Subject: welding robot for our own cells

We run arc-welding cells in our own plants and hire them out to suppliers, and our own fitters repair them. We need a six-axis arc-welding robot with a hollow wrist, complete with a four-roll wire feeder (about 6.5 kg) and a 350 A MIG torch. We would take 500 a year.

It must carry 6 kg at the tool flange. With the torch pointing straight down it must reach 1,350 mm from the centre of the base. From base to flange, the joints must each reach 169, 169, 223, 250, 270 and 336°/s. We need at least 150° of base turn, 160° of forearm roll, 100° of wrist bend and 300° of torch turn, each way. The wire tip should repeat within ±0.1 mm.

Our pedestals take four M16 anchors on a 270 mm square and two 12 mm dowels, front right and rear left, 332 mm apart lengthwise and 264 mm crosswise. Our tool mounts use six M5 screws on a 57 mm circle, a 44 mm pilot and a 4 mm pin on a 62 mm circle, 15° from a screw. Our hoists limit robot, feeder and torch to 220 kg. Our cabinets feed 220 V servos, 5,550 W installed in all.

The cells are hot and dusty, with spatter: 5 to 45 °C, IP54. The robot must hold its pose when power fails. If the control fails at full speed, the three large joints must stop without ruining a main part.

One fitter should change the torch cable without opening the arm. A new motor or other drive part must not cost us our weld programs.

I understand you have machining, sheet-metal, welding, painting and assembly shops, and outside suppliers for forgings, castings, mouldings, extrusions, gears, printed parts, heat treatment and electronics.

**Design reasoning**

**Reach and what it loads**

The torch has to point down at the far edge of the work, so the wrist centre itself must get there; the length of the flange does not help. I put the shoulder 170 mm ahead of the base axis and 470 mm up, with 650 mm of upper arm. The forearm is 640 mm long and its roll axis lies 182 mm above the elbow. Elbow to wrist is then √(640² + 182²) = 665 mm, and the straight arm reaches 170 + 650 + 665 = 1,485 mm. The elbow has to fold up 74.1° for that, and its range ends at 75°.

The worst static case is the straight arm held level, with the flange pointing outward. I estimate 24 kg of upper arm at 0.33 m from the shoulder, 30 kg of elbow with feeder at 0.68, 11.5 kg of forearm at 1.15, 4 kg of wrist at 1.36 and the 6 kg load at 1.55. That makes 550 N m at axis 2. The same masses give about 146 N m at axis 3.

The feeder could stand on the floor, but the torch cable would then run the whole length of the arm and flex at every joint. I carry it behind the elbow, where its outlet points straight down the roll axis. It costs axis 2 about 36 N m (6.5 kg at 0.56 m). A 10 mm phenolic plate keeps its welding potential off the arm.

**The three large joints**

Axis 2 has a 2 kW motor in line with a 101:1 cycloidal reducer: 9.55 × 101 × 0.8 = 772 N m against the 550. Axis 3 has the same layout in smaller sizes: 2.4 × 107.67 × 0.8 = 207 N m against 146. Axis 1 carries no weight in torque, only inertia. Its hollow reducer is rated at 490 N m, which brings some 78 kg m² to full speed in about half a second, rotors not counted. I choose a hollow unit there because the harness can rise through the centre. With 0.6 m free between grips, 165° of turn twists it 275° per metre. A loop outside the base would have to wrap round it.

Six M14 screws hold the upper arm to reducer 2. At 70 kN each and a friction of 0.15 on a 48 mm radius they hold 3,000 N m, against a peak of 1,960. Hardened 28 mm washers keep the pressure on the aluminium to 165 MPa.

For a runaway I want cheap parts to suffer. Axis 1 meets a soft C45 post with a 26 mm neck, which bends and is renewed. Axes 2 and 3 meet polyurethane buffers 2.5° past their limits. Axis 2 brings about 240 J before its rotors are counted, and the crushed buffer is replaced. Every motor has a spring-applied brake.

**Keeping the middle open**

Everything from elbow to flange is arranged round the torch cable. The cable is 22 mm thick, but the power pin at its rear has a side tail that makes it 26 mm across, and it must draw out forwards. The narrowest places on its way are a 38 mm bush in the wrist and the torch mount's 32 mm bore.

Axis 4 also has to pass the wiring to the wrist motors. From the centre outward come a guide pipe (44 bore, 46 outside), two flat ribbons, a steel sheath (51/53) and the spinning input. A usual hat-shaped strain-wave unit leaves a 36 mm bore; the flat, ring-shaped type leaves 55, so I use that at 50:1, driven by a 24:51 belt from a 400 W motor beside the axis. Its 43 N m compares with about 16 N m from a bent wrist and its load. The ribbons coil like clock springs behind the elbow, in a tray that walls them off from the belt.

A motor on axis 6 would block the hole, and nested shafts through the forearm would take the cable's room. I lay both 200 W motors across the root of the forearm and drive belts down its two sides to gearheads on the bend axis. Gearhead 5 turns one ear of the wrist. Gearhead 6 drives a 44:60 spur pair and then an 18:45 bevel pair with a hollow wheel. The price is coupling: bending the wrist also turns input 6.

Play in that train goes straight to the torch. The driving spur gear is split, and six 36 N springs at 19.5 mm radius spread its halves. That is 4.2 N m there, or 14 N m at the flange, before a flank lifts. A shim sets the bevels to 0.02 mm of play at 33.75 mm radius. The wire tip lies 25 mm off the axis, so this costs it 0.015 mm.

The wrist's second ear runs on a 78 mm bearing in an aluminium cover. From 20 to 60 °C that seat grows 0.034 mm more than the steel ring, so I make it 0.04 mm tight and bond it as well.

A swivel in the torch takes axis 6's turning. Only axis 4 twists the cable: 180° over 0.73 m.

**Materials and processes at 500 a year**

Base and turret are ductile iron, where mass does little harm. Upper arm, elbow, forearm and wrist body are A356-T6; each kilogram at the elbow costs axis 2 6.4 N m, and iron is 2.6 times as heavy. All six are sand castings, because cores give closed hollows for cables and drives, and patterns suit this number better than dies. They need draft, about 3 mm of machining stock and flat seats that a cutter can reach.

The five covers are moulded in flame-retardant ABS with 3 mm walls. They stand on steel sleeves, so the screws do not crush them, over a foam strip squeezed by 30%. Steel plates and brackets are laser-cut. The spur gears made to our drawings are hobbed and case-hardened 16MnCr5. The coil tray and hub are small and awkward, so they are printed in PA12. Servos, reducers, bearings, seals, belts, bevels, feeder and torch are bought.

**Cables, assembly and repair**

Power and encoder plugs enter at the rear of the base. A 24 mm sleeved loom leaves the turret, loops past the shoulder, runs inside the upper arm and loops again to the elbow. Welding current and gas go up behind the robot to the feeder.

Turret and reducer 1 go onto the base first, then axis 2 and the upper arm. The elbow is built aside and bolted on, then the forearm. The wrist is a third unit, set into the fork before its gearheads.

To change the torch cable, the fitter frees the power pin, the sensor plug and two torch screws, and draws everything out forwards. After a belt or motor change, a 5 mm pin (axes 1 and 5) or an 8 mm key in paired notches (the others) restores zero. A battery in the forearm keeps the count of encoders 5 and 6 while the ribbons are unplugged.

**Check against the brief**

- Load, 6 kg: met with its centre 0.1 m ahead of the flange; to hold it at full stretch, axes 2 and 3 use about 71% of rated torque, and axes 4 and 5 at most about half.
- Reach, 1,350 mm with the torch down: met, 1,485 mm to the wrist centre.
- Joint speeds: met, each joint on its own: at the speeds you ask, motors 1 to 5 turn at 2,943, 2,845, 4,002, 4,427 and 4,500 rpm, and can do 3,000, 3,000, 4,500, 6,000 and 6,000; axis 6 at 56 rpm needs 56 × 45/18 × 60/44 × 30 = 5,730 of its motor's 6,000 rpm. With axis 5 at full speed too, in the adding direction, that would be 7,080 rpm, so I have the controller hold axis 6 to 273°/s then.
- Travel: met, ±165° base, ±180° roll, ±115° bend, ±360° torch, against 150°, 160°, 100° and 300°.
- Repeatability, ±0.1 mm: to be tested.
- Pedestal and tool interfaces: met, with four 18 mm holes on a 270 mm square and two 12 H7 dowel holes 332 by 264 mm apart, front right and rear left; on the flange six M5 on 57 mm, a 44 H7 pilot and a 4 mm pin on 62 mm, 15° from a screw.
- Feeder and torch: met, four rolls and 6.5 kg, 350 A.
- Mass, 220 kg: met. I specify 191 kg, my sum of the pieces, because fitters choose their slings by it; the first robot must be weighed.
- Supply: met, 220 V and 2 × 2,000 + 750 + 400 + 2 × 200 = 5,550 W.
- IP54, spatter and 5 to 45 °C: to be tested, bolted to its plate and with sealant under the flanges.
- Holding on power failure and runaway stops: to be tested. Runaway is missed where the folded forearm strikes the arm or base before a stop is met.
- Torch cable change by one fitter: provided for, to be tested. Programs kept after repair: to be tested with pin and key.

The weak spots are my own trades. Axes 4 to 6 have software limits only. A failed control could wind axis 4 past the 210° that its ribbons allow; that stays open until it has a hard stop or the monitor below watches it too. The folded forearm can still be driven into the arm or base, so I have the controller bar those poses. A failed control cannot, so a safety monitor apart from it must watch axes 2 and 3, and cut the drives and the brakes' current while the brakes can still stop the forearm short. Their stopping angles at full speed have to be measured first. The bevel pinion's toe is cut back to clear a seal, which leaves 6.6 mm of its 8 mm tooth. That puts 470 MPa on it at peak torque, so its maker must confirm strength and fatigue life before release, or the pinion must grow. Changing the axis 4 belt means taking off the coil tray. The reducer sizes and ratings need the suppliers' drawings before release.

I have yet to choose that monitor, and the model doesn't have it. That holds up its release.

design.py (build123d, millimetres) builds the pieces and their assembly, and ends with product, the parts list, where each made piece names the folder of its shop programs. Part 1 of 5:

FILE: design.py
"""Six-axis hollow-wrist arc welding robot, 6 kg payload, with wire feeder and torch."""

import functools
import math
from bisect import bisect
from itertools import accumulate

from build123d import *


# ---------------------------------------------------------------- links and pose
SHOULDER_OUT, SHOULDER_UP = 170, 470
ARM_LENGTH = 650
ELBOW_RISE, FOREARM_LENGTH = 182, 640
FLANGE_X = 136
TORCH_TIP = (505, 0, -25)
POSE = {1: -20, 2: 30, 3: -2, 4: 19, 5: 82, 6: 0}  # from: upper arm upright, forearm level, flange forward
TRAVEL = {1: (-165, 165), 2: (-70, 95), 3: (-75, 85), 4: (-180, 180), 5: (-115, 115), 6: (-360, 360)}
SHOULDER = (SHOULDER_OUT, SHOULDER_UP)
ELBOW_END = (ARM_LENGTH, 0)
ROLL = (0, ELBOW_RISE)

BASE = Rot(0, 0, -POSE[1])
TURRET = Location()
ARM = Pos(SHOULDER_OUT, 0, SHOULDER_UP) * Rot(0, POSE[2] - 90, 0)
ELBOW = ARM * Pos(ARM_LENGTH, 0, 0) * Rot(0, 90 + POSE[3], 0)
FORE = ELBOW * Pos(FOREARM_LENGTH, 0, ELBOW_RISE) * Rot(POSE[4], 0, 0)
WRIST = FORE * Rot(0, POSE[5], 0)
TOOL = WRIST * Rot(POSE[6], 0, 0)


def ring(d, count, start=0, at=(0, 0)):
    """Evenly spaced points on a bolt circle."""
    turns = [math.radians(start + 360 * k / count) for k in range(count)]
    return [(at[0] + d / 2 * math.cos(t), at[1] + d / 2 * math.sin(t)) for t in turns]


def grid(us, vs, at=(0, 0)):
    return [(at[0] + u, at[1] + v) for u in us for v in vs]


def oblong(u0, u1, v0, v1, r):
    """The four corner circles of a rounded rectangle."""
    return [(u1 - r, v0 + r, r), (u1 - r, v1 - r, r), (u0 + r, v1 - r, r), (u0 + r, v0 + r, r)]


# ---------------------------------------------------------------- shop standards
STOCK, DRAFT, LEAD = 3, 1.5, 0.5  # machining stock, casting draft, lead-in chamfer
PLAY, GRIP = 0.04, 0.012  # play of a pilot, interference of a bearing seat
COVER_WALL, COVER_ROUND, PLATE = 3, 1.5, 3
FOAM, FOAM_GAP = (3, 2), 1.4  # sealing strip under each cover, and the gap that the cover's feet keep: 30% squeeze
CORD, CORD_GROOVE = 2.5, (3.4, 2)  # O-rings: 20% squeeze
GREASE_WAY, PORT_RING, PORT_GROOVE = 6, (8, 1.5), (2.1, 1.2)  # outlet through each cycloidal reducer, and the O-ring round its mouth
JOINT_DOWEL, SMALL_DOWEL = (8, 20), (4, 10)  # clock each link on its reducer
DOWEL_PLAY, DOWEL_SLIDE = 0.02, 0.5  # a dowel's room across its slot, and each way along it
ZERO_PIN, ZERO_KEY = 5, 8  # mastering: at zero a gauge pin passes both links of axes 1 and 5, and a gauge key lies in both notches of axes 2, 3, 4 and 6
PITCH = {3: 0.5, 4: 0.7, 5: 0.8, 6: 1, 8: 1.25, 10: 1.5, 12: 1.75, 14: 2, 32: 1.5}
CLEAR = {3: 3.4, 4: 4.5, 5: 5.5, 6: 6.6, 8: 9, 10: 11, 12: 13.5, 14: 15.5}
HEAD = {3: 5.5, 4: 7, 5: 8.5, 6: 10, 8: 13, 10: 16, 12: 18, 14: 21}  # ISO 4762
KEY = {10: (3, 6.4), 14: (5, 9.3), 19: (6, 12.3), 22: (6, 13.8), 32: (10, 19.3)}  # DIN 6885: width, keyway top from the axis
DRILL_POINT = 140

# Servos, IEC-style square flanges: frame, pilot, bolt circle, screw, flange, shaft, shaft length, then where stator, brake and encoder end, and the recess, 3 clear of the flange's corners
SERVO = {
    "large": dict(frame=130, pilot=110, circle=145, m=8, flange=12, shaft=22, reach=55, ends=(136, 170, 200), recess=179),
    "medium": dict(frame=80, pilot=70, circle=90, m=6, flange=8, shaft=19, reach=35, ends=(88, 120, 142), recess=113),
    "small": dict(frame=60, pilot=50, circle=70, m=5, flange=7, shaft=14, reach=30, ends=(88, 118, 138)),
    "wrist": dict(frame=60, pilot=50, circle=70, m=5, flange=7, shaft=14, reach=30, ends=(64, 94, 114)),
}
SERVO_PILOT = 3
SERVO_WINDOW = (32.5, 31.5, 6.5)  # half sizes and corner of the milled window for a 60 frame: 1.5 clear, and room for the whole of its tension slots

# ---------------------------------------------------------------- base and axis 1
FOOT_TOP, BASE_TOP, BASE_R = 20, 190, (153, 131)
FOOT = [(197, -136, 8), (197, -92, 8), (397, 0, -210), (197, 92, 8), (197, 136, 8), (133, 197, 8), (92, 197, 8), (0, 397, -210), (-92, 197, 8), (-133, 197, 8),
        (-197, 136, 8), (-197, -136, 8), (-133, -197, 8), (-92, -197, 8), (0, -397, -210), (92, -197, 8), (133, -197, 8)]
ANCHORS = grid((-135, 135), (-135, 135))  # four d18 holes on a 270 square
JACKS = grid((-124, 124), (-162, 162))
FOOT_DOWELS = [(166, -132), (-166, 132)]  # 12 H7
DECK = (114, 135)  # underside and reducer seat
BOX_BACK, BOX_HALF, BOX_TOP = -212, 105, 126  # connector box
BOX_WINDOW = oblong(-72, 72, 15, 107, 9)
PANEL, PANEL_PLATE = oblong(-88, 88, 5, 117, 6), 5
PANEL_SCREWS = grid((-80, 80), (20, 61, 102))
POWER_AT, POWER_CUT, POWER_HOLES = (0, 36), (86, 35), grid((-51.5, 51.5), (-16, 16))  # Han 16B bulkhead cut-out
SIGNAL_AT, SIGNAL_CUT, SIGNAL_HOLES = (50, 88), 27, grid((-14, 14), (-14, 14))  # M27 square-flange receptacle
BOARD_AT, BOARD, BOARD_HOLES, BOARD_LIFT = (-26, 85), (42, 80), grid((-16, 16), (-35, 35)), 7
BOARD_CORNER, BOARD_THICKNESS = 2, 1.6
BOARD_OUTPUTS = [(0, -24), (0, -12), (0, 24)]  # axis 1, axis 2, axes 3 and 4
BOARD_POSTS = [(BOARD_AT[0] - v, BOARD_AT[1] + u) for u, v in BOARD_HOLES]  # the board lies on its side
BATTERY_HOLES, EARTH = grid((-25, 25), (0,)), (28, 62)
BASE_EARTH, LUG = (-60, -46), (1, 10)  # earth screw under the deck; thickness and reach of a ring terminal
STOP_AT, STOP_D, STOP_NECK, STOP_Z, STOP_BOSS = (-173, 0), 38, 26, (128, 168, 223), 31  # hard stop of axis 1, met at 168 degrees
STOP_BUFFER, STOP_LUG, STOP_SCREW_Z = (50, 54), (180, 12), 148  # the sleeve's diameter and length; the lug's reach and half width
R1 = dict(carrier=150, case=182, flange=222, bore=66, journal=80, seat=160, under=174, top=205)  # hollow cycloidal reducer
R1_CARRIER_BOLTS, R1_CASE_BOLTS = ring(118, 6), ring(204, 8, 84)
ZERO1 = (45, 118)
R1_PORT, R1_DOWEL, DRAIN_Y, DRAIN_Z = (0, 59), (0, -59), 140, 125  # old grease leaves under the carrier, by a rib of the base
CENTRE_BEARING, CENTRE_BEARING_Z, TUBE_SEAL_TOP = (70, 90, 10), 230, 249  # 6814, above the centre gear
TUBE_D, TUBE_BORE, TUBE_FLANGE, TUBE_RING, TUBE_Z = 60, 50, 76, 70, (129, 255)
TUBE_TIP, TUBE_TAPER, TUBE_TRACK = 55, 247, 235  # DIN 3760 lead-in of 17 degrees above the hardened seal track
HARNESS_BUSH = dict(bore=44, flange=56, lip=4, length=10)  # rounds both mouths of the harness's way through axis 1
LANES = {"power 1": (5, 2.5, 9), "encoder 1": (-7, 1, 6), "power 2": (4, 13, 9), "encoder 2": (-6, 11, 6), "power trunk": (6, -10, 14), "encoder trunk": (-8, -10, 10)}  # x, y, d of the cables in the tube
HARNESS_X, HARNESS_Z, HARNESS_HOLE, HARNESS_HALF, HARNESS_SCREWS = -106, 58, 54, 35, grid((-76,), (-22, 22))  # the bracket that grips the harness in the base
HARNESS_FRONT, HARNESS_BEND = -69.5, 3
GEAR1 = dict(module=2, pinion=24, wheel=76, z=(209, 227), hub=40, hub_top=245, room=58)
MOTOR1_AT, MOTOR1_FACE = (-28, 96), 264
NIPPLE1_Y, NIPPLES1 = 162, [(-40, 238), (-16, 252)]  # of each pair, one is fed with the plug beyond the reducer out; the other lets the pressure off after the run-in

# ---------------------------------------------------------------- turret and axis 2
SKIRT_R, SKIRT_Z, GEAR_ROOF = 145, (195, 255), 231
WEB = [(238, -134, 132, -80, 29, 4, 0), (280, -156, 150, -80, 29, 4.5, 0), (320, -152, 172, -71, 28, 5, 0), (380, -100, 212, -65, 27, 5, 0),
       (450, -24, 228, -63, 24, 5, 0), (505, 40, 222, -61, 22, 5, 0), (545, 104, 205, -58, 20, 5, 0)]
WEB_PLANE, WEB_WALL = Plane((0, 0, 0), x_dir=(0, 0, 1), z_dir=(0, 1, 0)), 7
WEB_RIB, WEB_RIB_TOP = [(-100, 324, 8), (-9, 401, 8)], -70  # along the rear of the near side
DRUM_R, DRUM_STEP, DRUM_END, DRUM_BORE = 109, 25, 95, 186
LOOM_BOSS, LOOM_FACE = (4, 320), -120
BRANCH_BOSS, BRANCH_FACE = (92, 308), 36
LOOM_PLATE_D, LOOM_CIRCLE, LOOM_HOLE, GLAND_M, LOOM_D = 84, 72, 52, 32, 24
LOOM_SCREWS = [p for start in (36, 54, 135) for p in ring(LOOM_CIRCLE, 2, start)]
BRANCH_LANES = [(-3, 3, 9), (5, -4, 6)]  # across, down and d of the cables to servo 1 in their gland
PASSAGE_AT, PASSAGE, PASSAGE_Z, PASSAGE_LANES = (SHOULDER_OUT - 6, 7), oblong(-18, 18, -11, 11, 8), (369, 375), [(7, -2, 9), (-5, -2, 6)]  # the gripped way to servo 2
NIPPLE2_X, NIPPLES2 = 276, [(-33, 408), (-33, 426)]
CAP_END, CAP_SCREWS = 200, ring(198, 4, 45)
SOCKET_RISE = {"large": 18, "medium": 16, "small": 0, "wrist": 0}  # how far a servo's sockets stand beyond its frame
# Compact cycloidal reducers of the 80N and 25N frames, their outputs drilled to order: diameters, then places along y
R2 = dict(flange=189, pilot=160, output=140, sleeve=35, seal=55, circle=175, m=8, bolt=14, face=-112, nose=-104, front=-92, seat=-68, back=-38, floor=-28, motor=-8,
          bolts=[(x, s * z) for s in (1, -1) for x, z in ((-29, 41), (0, 45), (29, 41))], port=(-36, 9), dowel=(45, 0))
R3 = dict(flange=133, pilot=113, output=94, sleeve=30, seal=47, circle=123, m=5, bolt=10, face=-97, nose=-90, front=-80, seat=-62, back=-33, floor=-23, motor=-8,
          bolts=[(x, s * z) for s in (1, -1) for x, z in ((-22, 30), (0, 34), (22, 30))], port=(-27, -7), dowel=(34, 0))
CASE_BOLTS = 16
ARM_WASHER = {14: (15, 28, 2.5), 10: (10.5, 20, 2), 5: (5.3, 10, 1)}  # ISO 7089, 300 HV: at 70, 36 and 9 kN they put 165 MPa on the A356-T6

# ---------------------------------------------------------------- upper arm: x, outer face, inner face, half width
ARM_R, ARM_WALL = (108, 78), 9
ARM_SHAPE = [(-108, -158, -84, 0), (0, -180, -84, 108), (45, -192, -88, 104), (100, -208, -106, 96), (150, -223, -127, 88), (200, -234, -139, 81), (260, -242, -145, 73), (330, -245, -146, 66),
             (400, -239, -137, 62), (470, -225, -116, 61), (540, -205, -92, 65), (600, -178, -78, 73), (650, -154, -76, 78), (728, -124, -76, 0)]
ARM_FULL, ARM_HOLLOW = 10, (112, 572)  # squareness of its section, and the cored length
ARM_SKIRTS = ((103, -71), (81, -65))  # radius and end face
RECESSES = ([(0, 0, 80), (112, 0, 38)], [(596, 0, 44), (650, 0, 57)])
RECESS_FLOORS = (-138, -115)
ARM_BOSSES = [(189, -239), (508, -222)]  # x and face of each pair
ARM_BOSS_Z = 29
CLIPS, LOOM_Z = {158: -188, 540: -140}, 12  # x of each loom clip and y of the loom there
CLIP = dict(half=35, height=28.5, thickness=10, centre=22)
SCOOP = [(212, 2, 0.5), (265, 8, 2.5), (340, 12, 4), (430, 12, 4.5), (490, 8, 4), (528, 2, 1)]  # x, half width, depth
FRONT_BLANK, FRONT_BLANK_Y, REAR_BLANK, REAR_BLANK_Z = (27, -95), -179, (646, -140), 79  # screws blank two holes for the user's cable ties
ARM_EARTH = (84, -8)  # on the floor of the lower recess
# Hard stops of axes 2 and 3: a cast dog on turret and elbow meets a buffer on either flank of the arm, OVERRUN degrees past the limits
# At full speed and load, rotors included, the axes bring 310 and 96 J. That crushes a buffer by two thirds, at peaks of 32 and 14 kN, and it is then renewed; dogs and ears bear this without yielding
OVERRUN = 2.5
DOG = {2: dict(r=126, angle=258, half=22, reach=(14, 20), corner=8, root=-30, tip=-105), 3: dict(r=97, angle=90, half=23, reach=(14, 14), corner=12, root=0, tip=-96)}
DOG_FLARE = ((10, 24, 1.5), (0, 26, 0), (-58, 26, 1.5), (-76, 11, 3))  # y, spread and inset of the elbow dog's root
BUFFER = {2: dict(d=30, length=40, y=-89, stud=(8, 12), ear=(92, 62, 30), foot=38), 3: dict(d=20, length=30, y=-85, stud=(6, 10), ear=(66, 46, 22), foot=24)}
FOLD_BEVEL = ((-5, 7), (55, 22))  # depth behind the buffer's seat and leg of the bevel on the front shoulder ear

# ---------------------------------------------------------------- elbow and axis 4
HUB_R, HUB_Y, NECK_Y = 80, 34, (-45, 30)
NECK = [(0, 0, 76), (246, 114, 16), (240, 190, 16), (116, 190, 16), (82, 98, -16), (40, 60, 20)]
NECK_PANEL = [(102, 9, 9), (168, 61, 9), (102, 61, 9), (87, 46, 9)]
HEAD_BACK, HEAD_WALL, HEAD_FRONT, HEAD_RIM = 96, 18, 272, 77
HEAD_SHAPE = [(91, -73, 73, -64, 64, 3.2, 0), (115, -74, 74, -65, 65, 3.2, 0), (140, -70, 70, -66, 66, 3, 0), (200, -70, 70, -68, 68, 2.5, 0), (262, -67, 67, -67, 67, 2, 0)]
HEAD_PLANE = Plane((0, 0, ELBOW_RISE), x_dir=(1, 0, 0), z_dir=(0, 1, 0))
JUNCTION_FACE = -116
JUNCTION = [(216, 122, 38), (216, 208, 38), (108, 234, 12), (108, 143, 12), (154, 96, 12)]
JUNCTION_MOUTH = [(208, 133, 30), (208, 200, 30), (124, 218, 12), (124, 151, 12), (162, 115, 12)]
JUNCTION_SCREWS = [(104, 228), (175, 239), (245, 220), (234, 100), (152, 92), (103, 142)]
ELBOW_COVER_TOP, ELBOW_GLAND, ELBOW_GLAND_Z = -143, (186, -88), 84
PAD_TOP, PAD_SCREWS = 84, grid((-38, 42), (-24, 16))
EYE_BOSS, NIPPLE3_X, NIPPLES3 = (0, DOG[3]["r"]), 80, [(-28, -40), (-28, -53)]
MOTOR3_LEAD, MOTOR3_LANES = (96, 40), [(0, -4, 7), (0, 4, 6)]
# Large-bore strain-wave unit: the flat, ring-shaped flexspline of the FBS-32 pattern leaves a 55 bore, where a hat-shaped one leaves 36
R4 = dict(flange=156, pilot=120, output=110, hub=86, spigot=63, shaft=65, cam=78, bore=55, input=232, back=242, front=290, face=296)
R4_DOWEL, ROOT_BORE = (47, 0), 58
R4_CASE_BOLTS, R4_OUTPUT_BOLTS, R4_INPUT_BOLTS = ring(142, 8, 22.5), ring(72, 8, 22.5), ring(76, 6)
BELT_PITCH, BELT_WIDTH, BELT_BACK, PULLEY_TEETH, HOLLOW_TEETH = 5, 9, 1.7, 24, 51  # HTD 5M
BELT4_X, MOTOR4_AT = (75.5, 84.5), (-78.3, ELBOW_RISE)  # centres for a 350 belt
MOTOR_PLATE = 5
MOTOR4_SLOTS = grid((-15, 19), (-37, 37))
SHAFT4_D, SHAFT4_END, BEARING4 = 65, 74, (65, 85, 10)  # bearing 6813
BELT_COVER = [(u, ELBOW_RISE + v, r) for u, v, r in ((30, -32, 30), (30, 32, 30), (-32, 32, 30), (-102, 37, 12), (-102, -37, 12), (-32, -32, 30))]
BELT_COVER_TOP, BELT_COVER_SCREWS = 60, [(u, ELBOW_RISE + v) for u, v in ((45, 47), (-40, 51), (-40, -51), (45, -47))]
BELT_FLANGE, BELT_FLANGE_SCREWS = oblong(-116.5, -88, ELBOW_RISE - 61, ELBOW_RISE + 61, 6), grid((-101,), (-55, 55), ROLL)
RIBBON, COIL_R, COIL_X = (18, 1.5), 52, (50, 70)  # the wrist's two ribbon cables, and the chamber in which they coil
# To change the axis 4 belt: draw the power pin, slide the cover back, pull the ribbon plug and take off both halves of the tray. Belt and motor then pass the coil, which stays on the pipe
TRAY_WALL, TRAY_FLOOR, TRAY_FOOT, TRAY_LEG, TRAY_SCREW, TRAY_GUARD = 2, 2.5, 3, (26, 42.5), (27, 52.5), (44.5, 46.5)
TRAY_SCREWS = grid((-TRAY_SCREW[0], TRAY_SCREW[0]), (TRAY_SCREW[1],)) + grid((-TRAY_SCREW[0], TRAY_SCREW[0]), (-TRAY_SCREW[1],))
LEAD_SLOT, LEAD_Z, LEAD_SOCKET, LEAD_PLUG = (44, 11), -52, 14, (7, 10)  # the ribbons' socket in the elbow's rear wall, and the nose and body of their plug
PULLEY_HUB, PULLEY_FLANGE, PULLEY_FACE = 7, 1, 10.5
GROOVE = dict(depth=2.16, root=1.56, flare=7, tip=0.48)  # the HTD 5M pulley groove: root and tip radii, and the flare of each flank
SHAFT4_FLAT, SHAFT4_CLAMP = 32, 90.5
PIPE_D, PIPE_BORE, PIPE_BACK, PIPE_FRONT, WIPER_HOLE = 46, 44, 42, -128, 52
PIPE_LENGTH = FOREARM_LENGTH + PIPE_FRONT - PIPE_BACK
SHEATH_D, SHEATH_BORE, SHEATH_BACK = 53, 51, 69

# ---------------------------------------------------------------- forearm and axes 5, 6
LOBE_R, FORE_HALF, FORK_HALF, SLOT_HALF, SLOT_ROOT = 55, 80, 62, 44, -128
SLOT_LEDGE = (4, 86)  # width and height of the step at the root of the fork's slot
FORE_PROFILE = [(0, 0, LOBE_R), (-235, -346, 450), (-302, 88, 14), (-305, 25, 11), (-290, -335, -349)]
ROOT_BACK, ROOT_SEAT, ROOT_INSIDE = R4["face"] - FOREARM_LENGTH - 4, R4["face"] - FOREARM_LENGTH, -333
SHEATH_LENGTH = FOREARM_LENGTH + ROOT_INSIDE - SHEATH_BACK
FORE_COVER = [(0, 0, LOBE_R), FORE_PROFILE[1], (-292, 78, 24), (-292, 38, 24), FORE_PROFILE[4]]
FORE_COVER_TOP, FORE_COVER_SCREWS = 109, [(-303, 88), (-126, 83), (14, 47), (-303, 28), (-142, -4)]
WRIST_MOTOR_Z, WRIST_BELTS, WRIST_MOTOR_FACE = 59, {5: 500, 6: 640}, 75
WRIST_MOTOR = {n: (-math.sqrt(((length - PULLEY_TEETH * BELT_PITCH) / 2) ** 2 - WRIST_MOTOR_Z**2), WRIST_MOTOR_Z) for n, length in WRIST_BELTS.items()}
WRIST_SLOTS, WRIST_BELT_Y = grid((-41, 41), (-10, 10)), (90.5, 99.5)
HAND_HOLE = {5: oblong(-17, 27, -20, 20, 9), 6: oblong(-27, 17, -20, 20, 9)}  # opposite each wrist motor, for its plugs
ZERO5 = (47.5, 0)  # a plug closes this hole in the fork, under the cover
WRIST_CELL, CELL_BOX, CELL_SCREWS = (-100, 60), (32, 18, 17), grid((-21, 21), (0,))  # backs up encoders 5 and 6 on their own side of the ribbon plug
FORE_PAD, FORE_PAD_TOP = (-180, 0), 108
R5 = dict(flange=84, pilot=66, seat=72, hub=58, back=87, shaft=10, tip=102)  # strain-wave gearheads of axes 5 and 6
R5_CIRCLE, R5_CLOCK = 75, 43
R6_FLOAT = 0.6  # room round gearhead 6 in the fork: the ear bearing centres it by its nose before its screws are tightened
R5_CASE_BOLTS, R5_OUTPUT_BOLTS, R6_OUTPUT_BOLTS = ring(R5_CIRCLE, 6, R5_CLOCK), ring(34, 6), ring(22, 6)
R5_OUTPUT, R5_FACE, R6_OUTPUT, R5_DOWEL = 50, -56, 44, (0, 18)

# ---------------------------------------------------------------- wrist
RING_R, RING_X, WRIST_HALF, EAR_R = 64, (92, 126), 60, 50
NEAR_EAR, FAR_EAR, RING_PAD = -42, (22, 50), oblong(94, 122, 52, 67, 3)
SPUR = dict(module=1.25, drive=44, counter=60, y=(42.5, 49.5), half=3.5)
DRIVE_PILOT, DRIVE_HUB, KEEPER_D, COUNTER_END, COUNTER_FLAT = 14, 30, 36, 28, (4.2, 41)
KEEPER_SEAT = SPUR["y"][0] - 0.2  # the scissor gear turns freely between drive gear and keeper
# Six springs of 36 N turn the scissor gear against the drive gear, so that both flanks bear up to 14 N m at the flange and run-out only moves the springs
SCISSOR_SPRING = dict(wire=0.8, outer=4, active_coils=7, free_length=11, fitted_length=9)
SCISSOR_SPRINGS, SCISSOR_R, SCISSOR_TRAVEL = 6, 19.5, 0.5
SETTING_PIN, SETTING_AT, EAR_CAP = 3, ring(42, 1, 30), (47, 7)  # a pin holds the teeth in line until they are in mesh, and is drawn before the cap goes in
COUNTER = (SPUR["module"] * (SPUR["drive"] + SPUR["counter"]) / 2, 0)
BEVEL = dict(module=1.5, pinion=18, wheel=45, width=8)
THINNING, MESH_PLAY = 0.06, 0.02  # modules that the hob takes off a tooth; the play to which the shim sets the bevel pair: 2 arcminutes at the flange
SPLIT_TURN = math.degrees(2 * THINNING / SPUR["drive"])  # how far each half of the scissor pair turns to meet its flank
EAR = [(0, 0, EAR_R), (*COUNTER, EAR_R)]
GEAR_COVER_SCREWS = [(-31, 32), (-31, -32), (31, 42), (31, -42), (96, 32), (96, -32)]
GEAR_COVER_DOWELS = grid((0,), (-45, 45), COUNTER)
EAR_BEARING, PINION_BEARING, STUB_BEARING, FLANGE_BEARING = (60, 78, 10), (20, 32, 7), (10, 19, 5), (60, 90, 13)
# The ear bearing's outer ring has a P7 seat in the aluminium cover, tight up to 60 C, and is bonded there too. Its inner ring floats on the g6 nose of gearhead 6, under a wave spring of some 80 N
EAR_GRIP, NOSE_PLAY, EAR_FLOAT = 0.04, 0.02, 1.5
WAVE_SPRING = dict(bore=60.5, outside=65.5, strip=0.7, waves=4, free=3)
PINION_TOE, PINION_BACK, STUB_SEAT, FLANGE_BEARING_X = 27.6, 35, 51, 108
STUB_JOURNAL = STUB_BEARING[0] + GRIP / 2  # k5
RING_SHOULDER, SHIM, CLAMP_GAP = 82, 0.5, 0.25  # bore of the outer ring's abutments; the gap makes the screws clamp the flange bearing's rings
WHEEL_BACK = FLANGE_BEARING_X - SHIM - COUNTER[0]
RETAINER_D, RETAINER_FRONT, RETAINER_SCREWS = 124, 131, ring(108, 6, 30)  # the screws are tightened crosswise to 1.5 N m
FLANGE_D, WHEEL_BORE, THROAT = 70, 48, 58
# A lip seal closes the gear room at the rear, on a hardened and ground land of the flange's tail; a fixed bush behind it keeps grit and the torch cable off
TAIL_SEAL, TAIL_SEAL_X, TAIL_BUSH = (45, 52, 4), 69, (38, 46, 7.5)
FLANGE_TAIL, TAIL_TIP, TAIL_LAND, TAIL_BORE, TAIL_FLARE = 64, 41.6, (68.5, 76), 39, 84
WRIST_FILL, WRIST_DRAIN = (101, 0), (79, 0)  # grease goes in over the spur gears, through the pinion bearing and out beyond the bevel wheel
FLANGE_BOLTS, TOOL_BOLTS, TOOL_PIN = ring(54, 6), ring(57, 6, 30), ring(62, 1, 15)  # tool face: 70 h7, 44 H7, six M5 on 57, 4 H7
ZERO_X, ZERO_SCREWS = -46, [(34, -14), (34, 14)]
MOUNT_FRONT, MOUNT_BORE, MOUNT_SEAT, MOUNT_CLAMP = 172, 32, 144, (152, 165)
BELLOWS = (30, 177, 213)  # its bore and ends
SHANK_END, SHANK_FLAT, SWIVEL_BACK = 146, 14.5, 122

# ---------------------------------------------------------------- wire feeder
BRACKET_TOP, INSULATOR_TOP = 92, 102
BRACKET = [(54, -33, 6), (54, 50, 6), (-60, 78, 8), (-236, 78, 8), (-236, -22, 8), (-60, -33, 6)]
INSULATOR = oblong(-292, -62, -72, 122, 6)
INSULATOR_SCREWS = grid((-222, -90), (-10, 64))
FEEDER_X, FEEDER_Y, FEEDER_Z = (-284, -32), (-50, 100), (118, 322, 342)
FEEDER_SCREWS, FEEDER_SLIDE = grid((-250, -84), (-61, 111)), 8
OUTLET_LENGTH, POWER_PIN, PIN_BODY, PIN_CLAMP = 50, (13, 28), 16, 42
PIN_TAIL, SOCKET_BOSS, SENSOR_PLUG = 15, 8, (16, 7, 26)  # the torch cable's signal tail and its plug: thread, depth and length
SUPPORT_SCREWS, SUPPORT_Y, SUPPORT_BEND, SUPPORT_ANGLE, SUPPORT_TIP = grid((-272,), (-14, 26)), (-36, 44), -372, 55, 58
SUPPORT_SLOTS, SUPPORT_PLATE = grid((14 - SUPPORT_TIP,), (SUPPORT_Y[0] + 14, SUPPORT_Y[1] - 14)), 5
LIP_SCREW, LIP_FACE = (-313, 17), SUPPORT_Y[0] - 2 * SUPPORT_PLATE
SUPPORT_TIP_PLACE = Pos(SUPPORT_BEND, 0, 2 * SUPPORT_PLATE) * Rot(0, SUPPORT_ANGLE, 0) * Pos(0, 0, -2 * SUPPORT_PLATE)
BUNDLE_D, BUNDLE_AT = 40, (-SUPPORT_TIP - 20.5, 10)


# ================================================================ sketches and plain solids
# A feature lies along "X", "Y" or "Z" from a to b; across it, (u, v) are (y, z), (x, z) or (x, y).
WAY = {"X": Vector(1, 0, 0), "Y": Vector(0, 1, 0), "Z": Vector(0, 0, 1)}


def level(axis, a):
    return {"X": Plane.YZ.offset(a), "Y": Plane.XZ.offset(-a), "Z": Plane.XY.offset(a)}[axis]


def spot(axis, a, at=(0, 0)):
    return Vector({"X": (a, *at), "Y": (at[0], a, at[1]), "Z": (*at, a)}[axis])


def facing(axis, a, way, at=(0, 0)):
    """A place at a on the axis whose z points up (1) or down (-1) that axis."""
    return Location(Plane(spot(axis, a, at), x_dir=level(axis, 0).x_dir, z_dir=WAY[axis] * way))


def outline(circles, inset=0):
    """The wire drawn taut round circles (u, v, r), listed anticlockwise; a negative r is a hollow bend."""
    circles = [(Vector(u, v), r - inset if r < 0 else max(r - inset, 0.2)) for u, v, r in circles]
    if len(circles) == 1:
        return Wire.make_circle(circles[0][1], Plane(circles[0][0]))
    normals = [math.atan2((q - p).Y, (q - p).X) - math.acos((r - s) / (q - p).length) for (p, r), (q, s) in zip(circles, circles[1:] + circles[:1])]
    on = lambda k, t: circles[k][0] + Vector(math.cos(t), math.sin(t)) * circles[k][1]
    edges = []
    for k, out in enumerate(normals):
        into = normals[k - 1]
        sweep = (out - into) % math.tau - math.tau * (circles[k][1] < 0)
        edges += [Edge.make_three_point_arc(on(k, into), on(k, into + sweep / 2), on(k, out)), Edge.make_line(on(k, out), on((k + 1) % len(circles), out))]
    return Wire(edges)


def prism(shape, axis, a, b):
    """An outline (circles) or a sketch, drawn straight from a to b."""
    face = shape if isinstance(shape, Face) else Face(outline(shape))
    return Solid.extrude(level(axis, a) * face, WAY[axis] * (b - a))


def rod(d, axis, a, b, at=(0, 0)):
    return Solid.make_cylinder(d / 2, abs(b - a), Plane(spot(axis, min(a, b), at), z_dir=WAY[axis]))


def block(xs, ys, zs):
    return Solid.make_box(*(abs(b - a) for a, b in (xs, ys, zs)), Plane((min(xs), min(ys), min(zs))))


def polygon(points):
    return Face(Wire.make_polygon([Vector(p) for p in points]))


def spun(profile, axis="Z", at=(0, 0)):
    """A profile of (radius, place along the axis) revolved; a third number rounds that corner."""
    across = level(axis, 0).x_dir
    corners = [spot(axis, p[1], at) + across * p[0] for p in profile]
    face = polygon(corners)
    for corner, p in zip(corners, profile):
        if len(p) > 2:
            face = face.fillet_2d(p[2], [min(face.vertices(), key=lambda v: (Vector(v) - corner).length)])
    return Solid.revolve(face, 360, Axis(spot(axis, 0, at), WAY[axis]))


def slab(circles, axis, widest, *ends, edge=0, draft=DRAFT, inset=0):
    """An outline drawn with draft from its widest level to one end or to both, with rounded edges there."""
    levels = sorted((widest, *ends))
    solid = Solid.make_loft([level(axis, a) * outline(circles, inset + abs(a - widest) * math.tan(math.radians(draft))) for a in levels], ruled=True)
    rim = [e for e in solid.edges() if any(all(abs((e @ t).dot(WAY[axis]) - a) < 1e-4 for t in (0, 0.5, 1)) for a in ends)]
    return solid.fillet(edge, rim) if edge else solid


def ridged(solid, pull, us=(-900, 900), vs=(-900, 900)):
    """Gives draft to the flat ends of a solid that lies in the parting: they lean in from the limits us and vs there."""
    return solid & slab(oblong(*us, *vs, 8), pull, 0, -200, 200)


def moved(circles, at):
    return [(c[0] + at[0], c[1] + at[1], *c[2:]) for c in circles]


def swung(circles, angle):
    cos, sin = math.cos(math.radians(angle)), math.sin(math.radians(angle))
    return [(u * cos - v * sin, u * sin + v * cos, *r) for u, v, *r in circles]


# ================================================================ sculpted bodies
def section(x, y0, y1, z0, z1, n, mid):
    """The outline across X at x: y0 to y1 wide at height mid, z0 to z1 high; n is 2 for an ellipse and 6 for nearly square. Both halves lean in by the draft."""
    y, half, edges = (y0 + y1) / 2, (y1 - y0) / 2, []
    for high in (z1 - mid, z0 - mid):
        lean = min(math.tan(math.radians(DRAFT)) * abs(high), 0.6 * half)
        turns = [k * math.pi / 400 for k in range(401)]
        rise = [abs(math.sin(t)) ** (2 / n) if 0 < k < 400 else 0 for k, t in enumerate(turns)]
        fine = [Vector(x, y + (half - lean * r) * math.copysign(abs(math.cos(t)) ** (2 / n), math.cos(t)), mid + high * r) for t, r in zip(turns, rise)]
        run = [0, *accumulate((b - a).length for a, b in zip(fine, fine[1:]))]
        spots = [(bisect(run, s := run[-1] * k / 16) - 1, s) for k in range(1, 16)]
        points = [fine[0], *(fine[i] + (fine[i + 1] - fine[i]) * ((s - run[i]) / (run[i + 1] - run[i])) for i, s in spots), fine[-1]]
        ways = [Vector(0, -lean, way * high).normalized() * (run[-1] / 16) for way in (1, -1)]
        edges.append(Edge.make_spline(points, ways, parameters=list(range(17)), scale=False))
    return Wire(edges)


def even(rows, count):
    """Rows at even steps, on curves that pass through the given ones and never overshoot them."""
    steps = [math.hypot(b[0] - a[0], max(abs(v - u) for u, v in zip(a[1:5], b[1:5]))) for a, b in zip(rows, rows[1:])]
    rates = [[(v - u) / h for u, v in zip(a, b)] for a, b, h in zip(rows, rows[1:], steps)]
    slopes = [rates[0], *([2 * p * q / (p + q) if p * q > 0 else 0 for p, q in zip(a, b)] for a, b in zip(rates, rates[1:])), rates[-1]]
    out = []
    for i in range(count):
        s, k = i * sum(steps) / (count - 1), 0
        while k < len(steps) - 1 and s > steps[k]:
            s, k = s - steps[k], k + 1
        t, h = s / steps[k], steps[k]
        out.append(tuple((1 + 2 * t) * (1 - t) ** 2 * a + t * (1 - t) ** 2 * h * p + t * t * (3 - 2 * t) * b + t * t * (t - 1) * h * q for a, b, p, q in zip(rows[k], rows[k + 1], slopes[k], slopes[k + 1])))
    return out


def sculpted(rows, wall=0, count=14, at=Plane.XY):
    """A smooth solid along X through rows (x, y0, y1, z0, z1, n, mid); with a wall, the room inside it."""
    near = [(rows[max(k - 1, 0)], rows[min(k + 1, len(rows) - 1)]) for k in range(len(rows))]
    rows = [(r[0], *(r[i] + wall * math.hypot(1, (b[i] - a[i]) / (b[0] - a[0])) * (1 if i % 2 else -1) for i in range(1, 5)), *r[5:]) for r, (a, b) in zip(rows, near)]
    return Solid.make_loft([at * section(*r) for r in even(rows, count)])


# ================================================================ machined features
# Each is cut from the part being built, entering at a. FEATURES keeps them for that piece's program.
FEATURES = []


def machined(kind, axis, a, b, solids, **sizes):
    FEATURES.append(dict(kind=kind, axis=axis, a=a, b=b, **sizes))
    add(solids, mode=Mode.SUBTRACT, clean=False)


def onward(a, b, by):
    return math.copysign(by, b - a)


def faced(circles, axis, a, b):
    """A flat at b over the outline, open on all sides."""
    machined("face", axis, a, b, prism(circles, axis, a - onward(a, b, 2), b), circles=circles)


def ledge(circles, axis, a, b):
    """A flat at b that ends at a wall, its corners as round as the face mill."""
    machined("ledge", axis, a, b, prism(circles, axis, a - onward(a, b, 2), b), circles=circles)


def pocket(circles, axis, a, b, cored=None):
    """cored: the stock on the walls of a window that is cast already."""
    machined("pocket", axis, a, b, prism(circles, axis, a - onward(a, b, 0.5), b), circles=circles, cored=cored)


def bored(d, axis, a, b, at=(0, 0), cored=0, fit=True, over=0):
    """A round seat, with a lead-in if it fits something: bored H7 up to 100, milled H8 above. cored: the hole already there; over: rough metal before a."""
    d += PLAY * (fit and d > 100)
    lead, top = onward(a, b, LEAD), a - onward(a, b, over + 0.01)
    mouth = [(d / 2, a + lead), (d / 2 + LEAD, a), (d / 2 + LEAD, top)] if fit else [(d / 2, top)]
    machined("bore", axis, a, b, spun([(0, top), (0, b), (d / 2, b), *mouth], axis, at), d=d, at=at, cored=cored, fit=fit, over=over)


def point_of(d, a, b):
    return b + onward(a, b, d / 2 / math.tan(math.radians(DRILL_POINT / 2)))


def drilled(d, axis, a, b, points):
    machined("drill", axis, a, b, [spun([(0, a - onward(a, b, 0.5)), (0, point_of(d, a, b)), (d / 2, b), (d / 2, a - onward(a, b, 0.5))], axis, p) for p in points], d=d, points=points)


def reamed(d, axis, a, b, points):
    """An H7 hole to b, drilled 2 further."""
    core, end, top = d - 0.2, b + onward(a, b, 2), a - onward(a, b, 0.5)
    machined("ream", axis, a, b, [spun([(0, top), (0, point_of(core, a, end)), (core / 2, end), (core / 2, b), (d / 2, b), (d / 2, top)], axis, p) for p in points], d=d, core=core, end=end, points=points)


def dowel_slot(d, axis, a, b, at, centre=(0, 0)):
    """A slot that points to the pilot or dowel at centre: it clocks the piece, and takes up the scatter of their distance."""
    slide = (Vector(at) - Vector(centre)).normalized() * DOWEL_SLIDE
    pocket([(at[0] + way * slide.X, at[1] + way * slide.Y, (d + DOWEL_PLAY) / 2) for way in (-1, 1)], axis, a, b)


def spotfaced(d, axis, a, b, points, cored=0):
    machined("spotface", axis, a, b, [rod(d, axis, a - onward(a, b, 0.5), b, p) for p in points], d=d, points=points, cored=cored)


def tapped(m, axis, a, b, points, drill_to=None):
    """A metric thread to b; the tap drill goes three pitches further, or on to drill_to as a passage."""
    core, top = round((m - PITCH[m]) * 20) / 20, a - onward(a, b, 0.5)
    end = b + onward(a, b, 3 * PITCH[m]) if drill_to is None else drill_to
    machined("tap", axis, a, b, [spun([(0, top), (0, point_of(core, a, end)), (core / 2, end), (core / 2, b), (m / 2, b), (m / 2, top)], axis, p) for p in points], m=m, core=core, end=end, points=points)


def backfaced(d, axis, a, b, hole):
    """The far side of a wall, faced from b to a through its own hole."""
    machined("backface", axis, a, b, rod(d, axis, a, b), d=d, hole=hole)


def back_lead_in(d, axis, a, b, at=(0, 0)):
    """A 30 degree lead-in from a to b at the far mouth of a bore, cut through that bore."""
    mouth = d / 2 + abs(b - a) * math.tan(math.radians(30))
    machined("back lead-in", axis, a, b, spun([(0, a), (d / 2, a), (mouth, b), (0, b)], axis, at), d=d, mouth=mouth, at=at)


def zero_notch(axis, a, b, floor, way, at=(0, 0)):
    """A mastering notch that runs out from its floor along way, a unit step across the axis."""
    along, across = sorted((sum(way) * floor, sum(way) * (floor + 16))), (-ZERO_KEY / 2, ZERO_KEY / 2)
    pocket(moved(oblong(*along, *across, 3.2) if way[0] else oblong(*across, *along, 3.2), at), axis, a, b)


def servo_holes(size, at=(0, 0)):
    return ring(SERVO[size]["circle"], 4, 45, at)


def servo_window(at, grow=0):
    long, high, corner = SERVO_WINDOW
    return moved(oblong(-long - grow, long + grow, -high - grow, high + grow, corner), at)


def case_bolts(r, at=(0, 0)):
    return ring(r["circle"], CASE_BOLTS, 180 / CASE_BOLTS, at)


def reducer_seat(r, size, at):
    """Pilot, grease room and bolt circle of a cycloidal reducer, and on the far side the seats of its seal and motor."""
    s = SERVO[size]
    bored(r["pilot"], "Y", r["seat"], r["floor"], at, cored=r["pilot"] - 12)
    spotfaced(r["pilot"] - 10, "Y", r["floor"] - STOCK, r["floor"], [at])
    tapped(r["m"], "Y", r["seat"], r["seat"] + 2 * r["m"] + 4, case_bolts(r, at))
    spotfaced(s["recess"], "Y", r["motor"] + STOCK + 2, r["motor"], [at])
    bored(s["pilot"], "Y", r["motor"], r["motor"] - SERVO_PILOT - 1, at)
    bored(r["seal"], "Y", r["motor"] - SERVO_PILOT - 1, r["motor"] - SERVO_PILOT - 9, at)
    bored(r["sleeve"] + 6, "Y", r["motor"] - SERVO_PILOT - 9, r["floor"] - 1, at, fit=False)
    tapped(s["m"], "Y", r["motor"], r["motor"] - 1.6 * s["m"], servo_holes(size, at))


def cast(outside, rooms):
    """Adds a casting to the part being built: its outside less what the cores and the mould's own sand take."""
    add(outside, clean=False)
    for room in rooms:
        add(room, mode=Mode.SUBTRACT, clean=False)


def fused(first, *others):
    """Joins solids one by one; one given as (solid, radius) is blended in with that fillet."""
    for other in others:
        other, radius = other if isinstance(other, tuple) else (other, 0)
        joined = first.fuse(other)
        first = joined.fillet(radius, new_edges(first, other, combined=joined)) if radius else joined
    return first


# ================================================================ base
@functools.cache
def base_casting():
    """Outside and hollows; it is drawn upward from its underside, which one core forms."""
    low, high = BASE_R
    cone = spun([(0, 10), (low + 14, 10), (low + 14, FOOT_TOP - 1), (low + 1, FOOT_TOP + 0.5, 8), (high, BASE_TOP + STOCK), (0, BASE_TOP + STOCK)])
    box = slab(oblong(BOX_BACK - 5, -100, -BOX_HALF, BOX_HALF, 16), "Z", -STOCK, BOX_TOP, edge=8)
    stop = slab([(*STOP_AT, STOP_BOSS), (STOP_AT[0] + 45, 0, STOP_BOSS)], "Z", BOX_TOP - 6, STOP_Z[1] + STOCK, draft=2)
    under = spun([(0, -STOCK - 1), (low - 7, -STOCK - 1), (high - 1, DECK[0] - 2, 10), (0, DECK[0] - 2)])
    well = spun([(0, DECK[1] + 4), (82, DECK[1] + 4, 3), (84, DECK[0] + 10, 5), (119, DECK[0] + 10, 5), (121, BASE_TOP + STOCK + 1), (0, BASE_TOP + STOCK + 1)])
    well = well.cut(slab(oblong(-11, 11, 70, 130, 4), "Z", DECK[0] + 4, DECK[1] + 1, edge=3, draft=3))  # a rib for the drain
    box_room = slab(oblong(BOX_BACK + 10, -90, 12 - BOX_HALF, BOX_HALF - 12, 12), "Z", -STOCK - 1, DECK[0] - 4, edge=6, draft=2)
    return fused(cone, (box, 6), slab(FOOT, "Z", -STOCK, FOOT_TOP, edge=3, draft=2), (stop, 4)), [under, well, box_room]


def make_base():
    with BuildPart() as base:
        cast(*base_casting())
        faced(oblong(-222, 210, -210, 210, 5), "Z", -STOCK, 0)
        drilled(18, "Z", 0, FOOT_TOP + 1, ANCHORS)
        reamed(12, "Z", 0, FOOT_TOP + 1, FOOT_DOWELS)
        tapped(12, "Z", 0, FOOT_TOP + 4, JACKS)
        spotfaced(24, "Z", DECK[0] - 2, DECK[0], R1_CARRIER_BOLTS)
        spotfaced(30, "Z", DECK[0] - 2, DECK[0], [BASE_EARTH])
        spotfaced(HARNESS_BUSH["flange"] + 6, "Z", DECK[0] - 2, DECK[0], [(0, 0)])
        pocket(oblong(HARNESS_X - 6, HARNESS_FRONT + 6, -HARNESS_HALF - 6, HARNESS_HALF + 6, 10.5), "Z", DECK[0] - 2, DECK[0])
        tapped(4, "Z", DECK[0] - 2, DECK[0] + 9, [BASE_EARTH, *HARNESS_SCREWS])
        faced([(0, 0, BASE_R[1] + 4)], "Z", BASE_TOP + STOCK, BASE_TOP)
        bored(R1["carrier"], "Z", DECK[1] + 4, DECK[1])
        bored(TUBE_FLANGE, "Z", DECK[1], TUBE_Z[0])
        bored(TUBE_BORE, "Z", TUBE_Z[0], DECK[0] - 3)
        drilled(CLEAR[12], "Z", DECK[1], DECK[0] - 1, R1_CARRIER_BOLTS)
        dowel_slot(JOINT_DOWEL[0], "Z", DECK[1], DECK[1] - JOINT_DOWEL[1] / 2 - 1, R1_DOWEL)
        drilled(GREASE_WAY, "Z", DECK[1], DRAIN_Z, [R1_PORT])
        tapped(10, "Y", DRAIN_Y + 1, DRAIN_Y - 14, [(0, DRAIN_Z)], drill_to=R1_PORT[1] - 3)
        reamed(ZERO_PIN, "Z", BASE_TOP, BASE_TOP - 10, [ZERO1])
        spotfaced(2 * STOP_BOSS + 2, "Z", STOP_Z[1] + STOCK, STOP_Z[1], [STOP_AT])
        bored(STOP_D, "Z", STOP_Z[1], STOP_Z[0], STOP_AT)
        tapped(8, "X", STOP_AT[0] - STOP_BOSS, STOP_AT[0] - STOP_D / 2 + 3, [(0, STOP_SCREW_Z)])
        faced(oblong(-BOX_HALF, BOX_HALF, -5, BOX_TOP + 2, 5), "X", BOX_BACK - 5, BOX_BACK)
        pocket(BOX_WINDOW, "X", BOX_BACK, BOX_BACK + 20)
        tapped(5, "X", BOX_BACK, BOX_BACK + 9, PANEL_SCREWS)
    return base.part


# ================================================================ turret
def dog_outline(n, grow=0):
    """About its joint's axis."""
    dog = DOG[n]
    return swung(oblong(dog["r"] - dog["reach"][0] - grow, dog["r"] + dog["reach"][1] + grow, -dog["half"] - grow, dog["half"] + grow, dog["corner"] + grow), dog["angle"])

@functools.cache
def turret_casting():
    """Outside and cores; it parts on y = 0."""
    low, high = SKIRT_Z
    near, far = R2["seat"] - STOCK, DRUM_END + STOCK
    skirt = ridged(rod(2 * SKIRT_R, "Z", low - 10, high + 10), "Y", vs=(low - STOCK - 3, high + 2))
    skirt = skirt.fillet(6, [e for e in skirt.edges() if e.geom_type == GeomType.ELLIPSE and e.center().Z > high - 5])
    drum = spun([(0, near), (DRUM_R - 2, near), (DRUM_R, 0), (DRUM_R - 1, DRUM_STEP, 4), (DRUM_R - 4, DRUM_STEP + 4, 4), (DRUM_R - 6, far), (0, far)], "Y", SHOULDER)
    loom_boss = slab([(*LOOM_BOSS, 49), (LOOM_BOSS[0] - 42, 246, 8), (LOOM_BOSS[0] + 42, 246, 8)], "Y", -10, LOOM_FACE - STOCK, edge=3)
    branch_boss = slab([(*BRANCH_BOSS, 44)], "Y", 10, BRANCH_FACE + STOCK)
    motor_pad = slab(oblong(MOTOR1_AT[0] - 69, MOTOR1_AT[0] + 69, 226, MOTOR1_FACE + 6, 12), "Y", 10, MOTOR1_AT[1] + 68, edge=5)
    stop_lug = slab(oblong(130, STOP_LUG[0], low + 2, low + 34, 5), "Y", 0, -STOP_LUG[1], STOP_LUG[1], edge=3)
    dog = slab(moved(dog_outline(2), SHOULDER), "Y", DOG[2]["root"], DOG[2]["tip"], edge=3)
    backing = slab(moved(dog_outline(2, 16), SHOULDER), "Y", -80, DOG[2]["root"] - 12, edge=8)
    nipple_lug = slab(oblong(235, NIPPLE2_X + STOCK, 396, 438, 6), "Y", 0, -48, 6, edge=3)
    rib = slab(WEB_RIB, "Y", -45, WEB_RIB_TOP, edge=3, draft=5)
    outside = fused(sculpted(WEB, at=WEB_PLANE), (dog, 6), (drum, 4), (skirt, 8), (loom_boss, 6), (branch_boss, 5), (motor_pad, 3), (stop_lug, 3), (nipple_lug, 3), (rib, 2))
    hollow = sculpted([(high + 4, -146, 140, -80, 29, 4.2, 0), *WEB[1:5], (480, 10, 200, -62, 23, 5, 0)], WEB_WALL, at=WEB_PLANE).cut(rod(2 * DRUM_R - 10, "Y", -90, 90, SHOULDER)).cut(backing)
    gear_room = spun([(0, low - 30), (79, low - 30), (77, GEAR_ROOF - STOCK, 6), (23, GEAR_ROOF - STOCK, 3), (21, high + 12), (0, high + 12)])
    floor, mouth = GEAR1["z"][0], [(*MOTOR1_AT, 16), (MOTOR1_AT[0] / 2, MOTOR1_AT[1] / 2, 16)]
    pinion_room = fused(slab([(*MOTOR1_AT, GEAR1["room"] / 2 - STOCK)], "Z", floor + 4, floor, high - 2, edge=3), prism(mouth, "Z", floor + 1, GEAR_ROOF - STOCK - 1))
    reducer_room = slab([(*SHOULDER, R2["pilot"] / 2 - 4)], "Y", near - 1, R2["floor"] - STOCK, edge=4, draft=2)
    motor_room = slab([(*SHOULDER, DRUM_BORE / 2)], "Y", far + 1, R2["motor"] + STOCK, edge=4)
    passage = prism(moved(PASSAGE, PASSAGE_AT), "Z", PASSAGE_Z[0] - 9, PASSAGE_Z[1] + 10)
    windows = [rod(LOOM_HOLE, "Y", LOOM_FACE - 30, -30, LOOM_BOSS), rod(LOOM_HOLE, "Y", 0, BRANCH_FACE + 28, BRANCH_BOSS)]
    trough = polygon([(113, 0, low - 30), (138, 0, low - 30), (137, 0, high - 10), (114, 0, high - 10)])
    troughs = [Rot(0, 0, start) * Solid.revolve(trough.fillet_2d(6, [v for v in trough.vertices() if v.Z > low]), sweep, Axis.Z) for start, sweep in ((10, 56), (126, 224))]
    return outside, [hollow, gear_room, pinion_room, *troughs, *windows, passage, motor_room, reducer_room]


def make_turret():
    low, bearing_top = SKIRT_Z[0], CENTRE_BEARING_Z + CENTRE_BEARING[2]
    with BuildPart() as turret:
        cast(*turret_casting())
        faced([(0, 0, SKIRT_R + 3)], "Z", low - STOCK - 3, low)
        bored(R1["case"], "Z", low, R1["top"] + 2, cored=150)
        bored(164, "Z", R1["top"] + 2, GEAR_ROOF, cored=40, fit=False)
        bored(CENTRE_BEARING[1], "Z", GEAR_ROOF, bearing_top, cored=40)
        bored(82, "Z", bearing_top, bearing_top + 1, cored=40, fit=False)
        bored(75, "Z", bearing_top + 1, TUBE_SEAL_TOP, cored=40)
        bored(TUBE_D + 3, "Z", TUBE_SEAL_TOP, TUBE_Z[1] - 2, cored=40, fit=False)
        bored(HARNESS_BUSH["flange"] + 3, "Z", TUBE_Z[1] - 2, TUBE_Z[1] + HARNESS_BUSH["lip"] + 2, cored=40, fit=False)
        reamed(ZERO_PIN, "Z", low, low + 16, [ZERO1])
        drilled(8, "Z", SKIRT_Z[1] + 2, low + 16, [ZERO1])
        tapped(10, "Z", low, low + 22, R1_CASE_BOLTS)
        ledge(oblong(MOTOR1_AT[0] - 136, MOTOR1_AT[0] + 84, MOTOR1_AT[1] - 66, MOTOR1_AT[1] + 90, 31.5), "Z", MOTOR1_FACE + 6, MOTOR1_FACE)
        bored(SERVO["large"]["pilot"], "Z", MOTOR1_FACE, MOTOR1_FACE - SERVO_PILOT - 1, MOTOR1_AT)
        bored(GEAR1["room"], "Z", MOTOR1_FACE - SERVO_PILOT - 1, GEAR1["z"][0] - 3, MOTOR1_AT, fit=False)
        tapped(8, "Z", MOTOR1_FACE, MOTOR1_FACE - 16, servo_holes("large", MOTOR1_AT))
        spotfaced(2 * DRUM_R + 2, "Y", R2["seat"] - STOCK, R2["seat"], [SHOULDER], cored=R2["pilot"] - 12)
        faced([(*SHOULDER, DRUM_R)], "Y", DRUM_END + STOCK, DRUM_END)
        reducer_seat(R2, "large", SHOULDER)
        zero_notch("Y", R2["seat"], R2["seat"] + 6, ARM_SKIRTS[0][0] - 5, (0, 1), SHOULDER)
        tapped(4, "Y", DRUM_END, DRUM_END - 10, moved(CAP_SCREWS, SHOULDER))
        for at, face, way in ((LOOM_BOSS, LOOM_FACE, 1), (BRANCH_BOSS, BRANCH_FACE, -1)):
            spotfaced(LOOM_PLATE_D + 10, "Y", face - way * STOCK, face, [at], cored=LOOM_HOLE - 4)
            tapped(4, "Y", face, face + way * 9, moved([(u, way * v) for u, v in LOOM_SCREWS], at))
        spotfaced(14, "Y", NIPPLE1_Y + 2, NIPPLE1_Y, NIPPLES1)
        tapped(6, "Y", NIPPLE1_Y, NIPPLE1_Y - 9, NIPPLES1, drill_to=MOTOR1_AT[1] + 22)
        spotfaced(16, "X", NIPPLE2_X + STOCK, NIPPLE2_X, NIPPLES2)
        tapped(6, "X", NIPPLE2_X, NIPPLE2_X - 9, NIPPLES2, drill_to=SHOULDER_OUT + 47)
    return turret.part


# ================================================================ upper arm
def arm_at(x):
    """Outer face, inner face and half width of the upper arm at x."""
    rows = even([(*r, 0) for r in ARM_SHAPE], 120)
    k = min(max(bisect([r[0] for r in rows], x), 1), len(rows) - 1)
    t = (x - rows[k - 1][0]) / (rows[k][0] - rows[k - 1][0])
    return [a + (b - a) * t for a, b in zip(rows[k - 1][1:4], rows[k][1:4])]


def clip_seat(x):
    """Where the heads of a loom clip's screws bear."""
    return round(arm_at(x)[0]) + 3


def arm_end(centre, r, way):
    """Rows that close the arm in a half round about a joint, with the edge rounded toward the tip."""
    rows = []
    for f in (0.12, 0.2, 0.3, 0.4, 0.5, 0.6, 0.7, 0.8, 0.87, 0.93, 0.97):
        x = centre + way * r * math.sqrt(1 - f * f)
        outer, inner, _ = arm_at(x)
        rows.append((x, outer + 9 * (1 - f) ** 2, inner, -r * f, r * f, ARM_FULL, 0))
    return rows[::-way]


def buffer_seats(n):
    """x and z of the two buffers of axis 2 or 3 on the arm, and the way along x that they face."""
    dog, buffer, (low, high) = DOG[n], BUFFER[n], TRAVEL[n]
    centre, sense, way = (0, 1, -1) if n == 2 else (ARM_LENGTH, -1, 1)
    draft, seats = abs(buffer["y"] - dog["root"]) * math.tan(math.radians(DRAFT)), []
    for limit in (low - OVERRUN, high + OVERRUN):
        circles = swung(dog_outline(n), sense * limit - 90)
        flank = min(way * u - r for u, _, r in circles) + draft
        seats.append((round(centre + way * (flank - buffer["length"])), math.copysign(dog["r"], circles[0][1]), way))
    return seats


def buffer_ear(n, x, z, way):
    """The buttress behind a buffer. It rises from the parting, where its foot spreads into the arm's solid flank."""
    b, lean, side = BUFFER[n], math.tan(math.radians(DRAFT)), math.copysign(1, z)
    half, (long, middle, short), sections = b["d"] / 2 + 0.5, b["ear"], []
    for out, back, heel, foot in ((-abs(z), middle, long, b["foot"]), (-60, middle, long, b["foot"]), (half, short, short, 0)):
        off = out * lean + 3
        front, near, far = x + way * (2 - off), b["y"] + half - off, b["y"] - half - foot + off
        corners = [(front, near, 3), (front, far, 3), (x - way * (heel - off), far, 3), (x - way * (back - off), near - back / 12, 3)]
        sections.append(level("Z", z + side * out) * outline(corners[::-way]))
    return Solid.make_loft(sections, ruled=True)


def fold_bevel():
    """The wedge off the front shoulder ear, where the forearm's covers pass when the elbow is folded right down."""
    x, z, _ = min(buffer_seats(2), key=lambda seat: seat[1])
    half = BUFFER[2]["d"] / 2 + 0.5
    corner = (BUFFER[2]["y"] + half, z - half)
    return Solid.make_loft([level("X", x + depth) * polygon(moved(ring(2 * leg, 4), corner)).outer_wire() for depth, leg in FOLD_BEVEL], ruled=True)
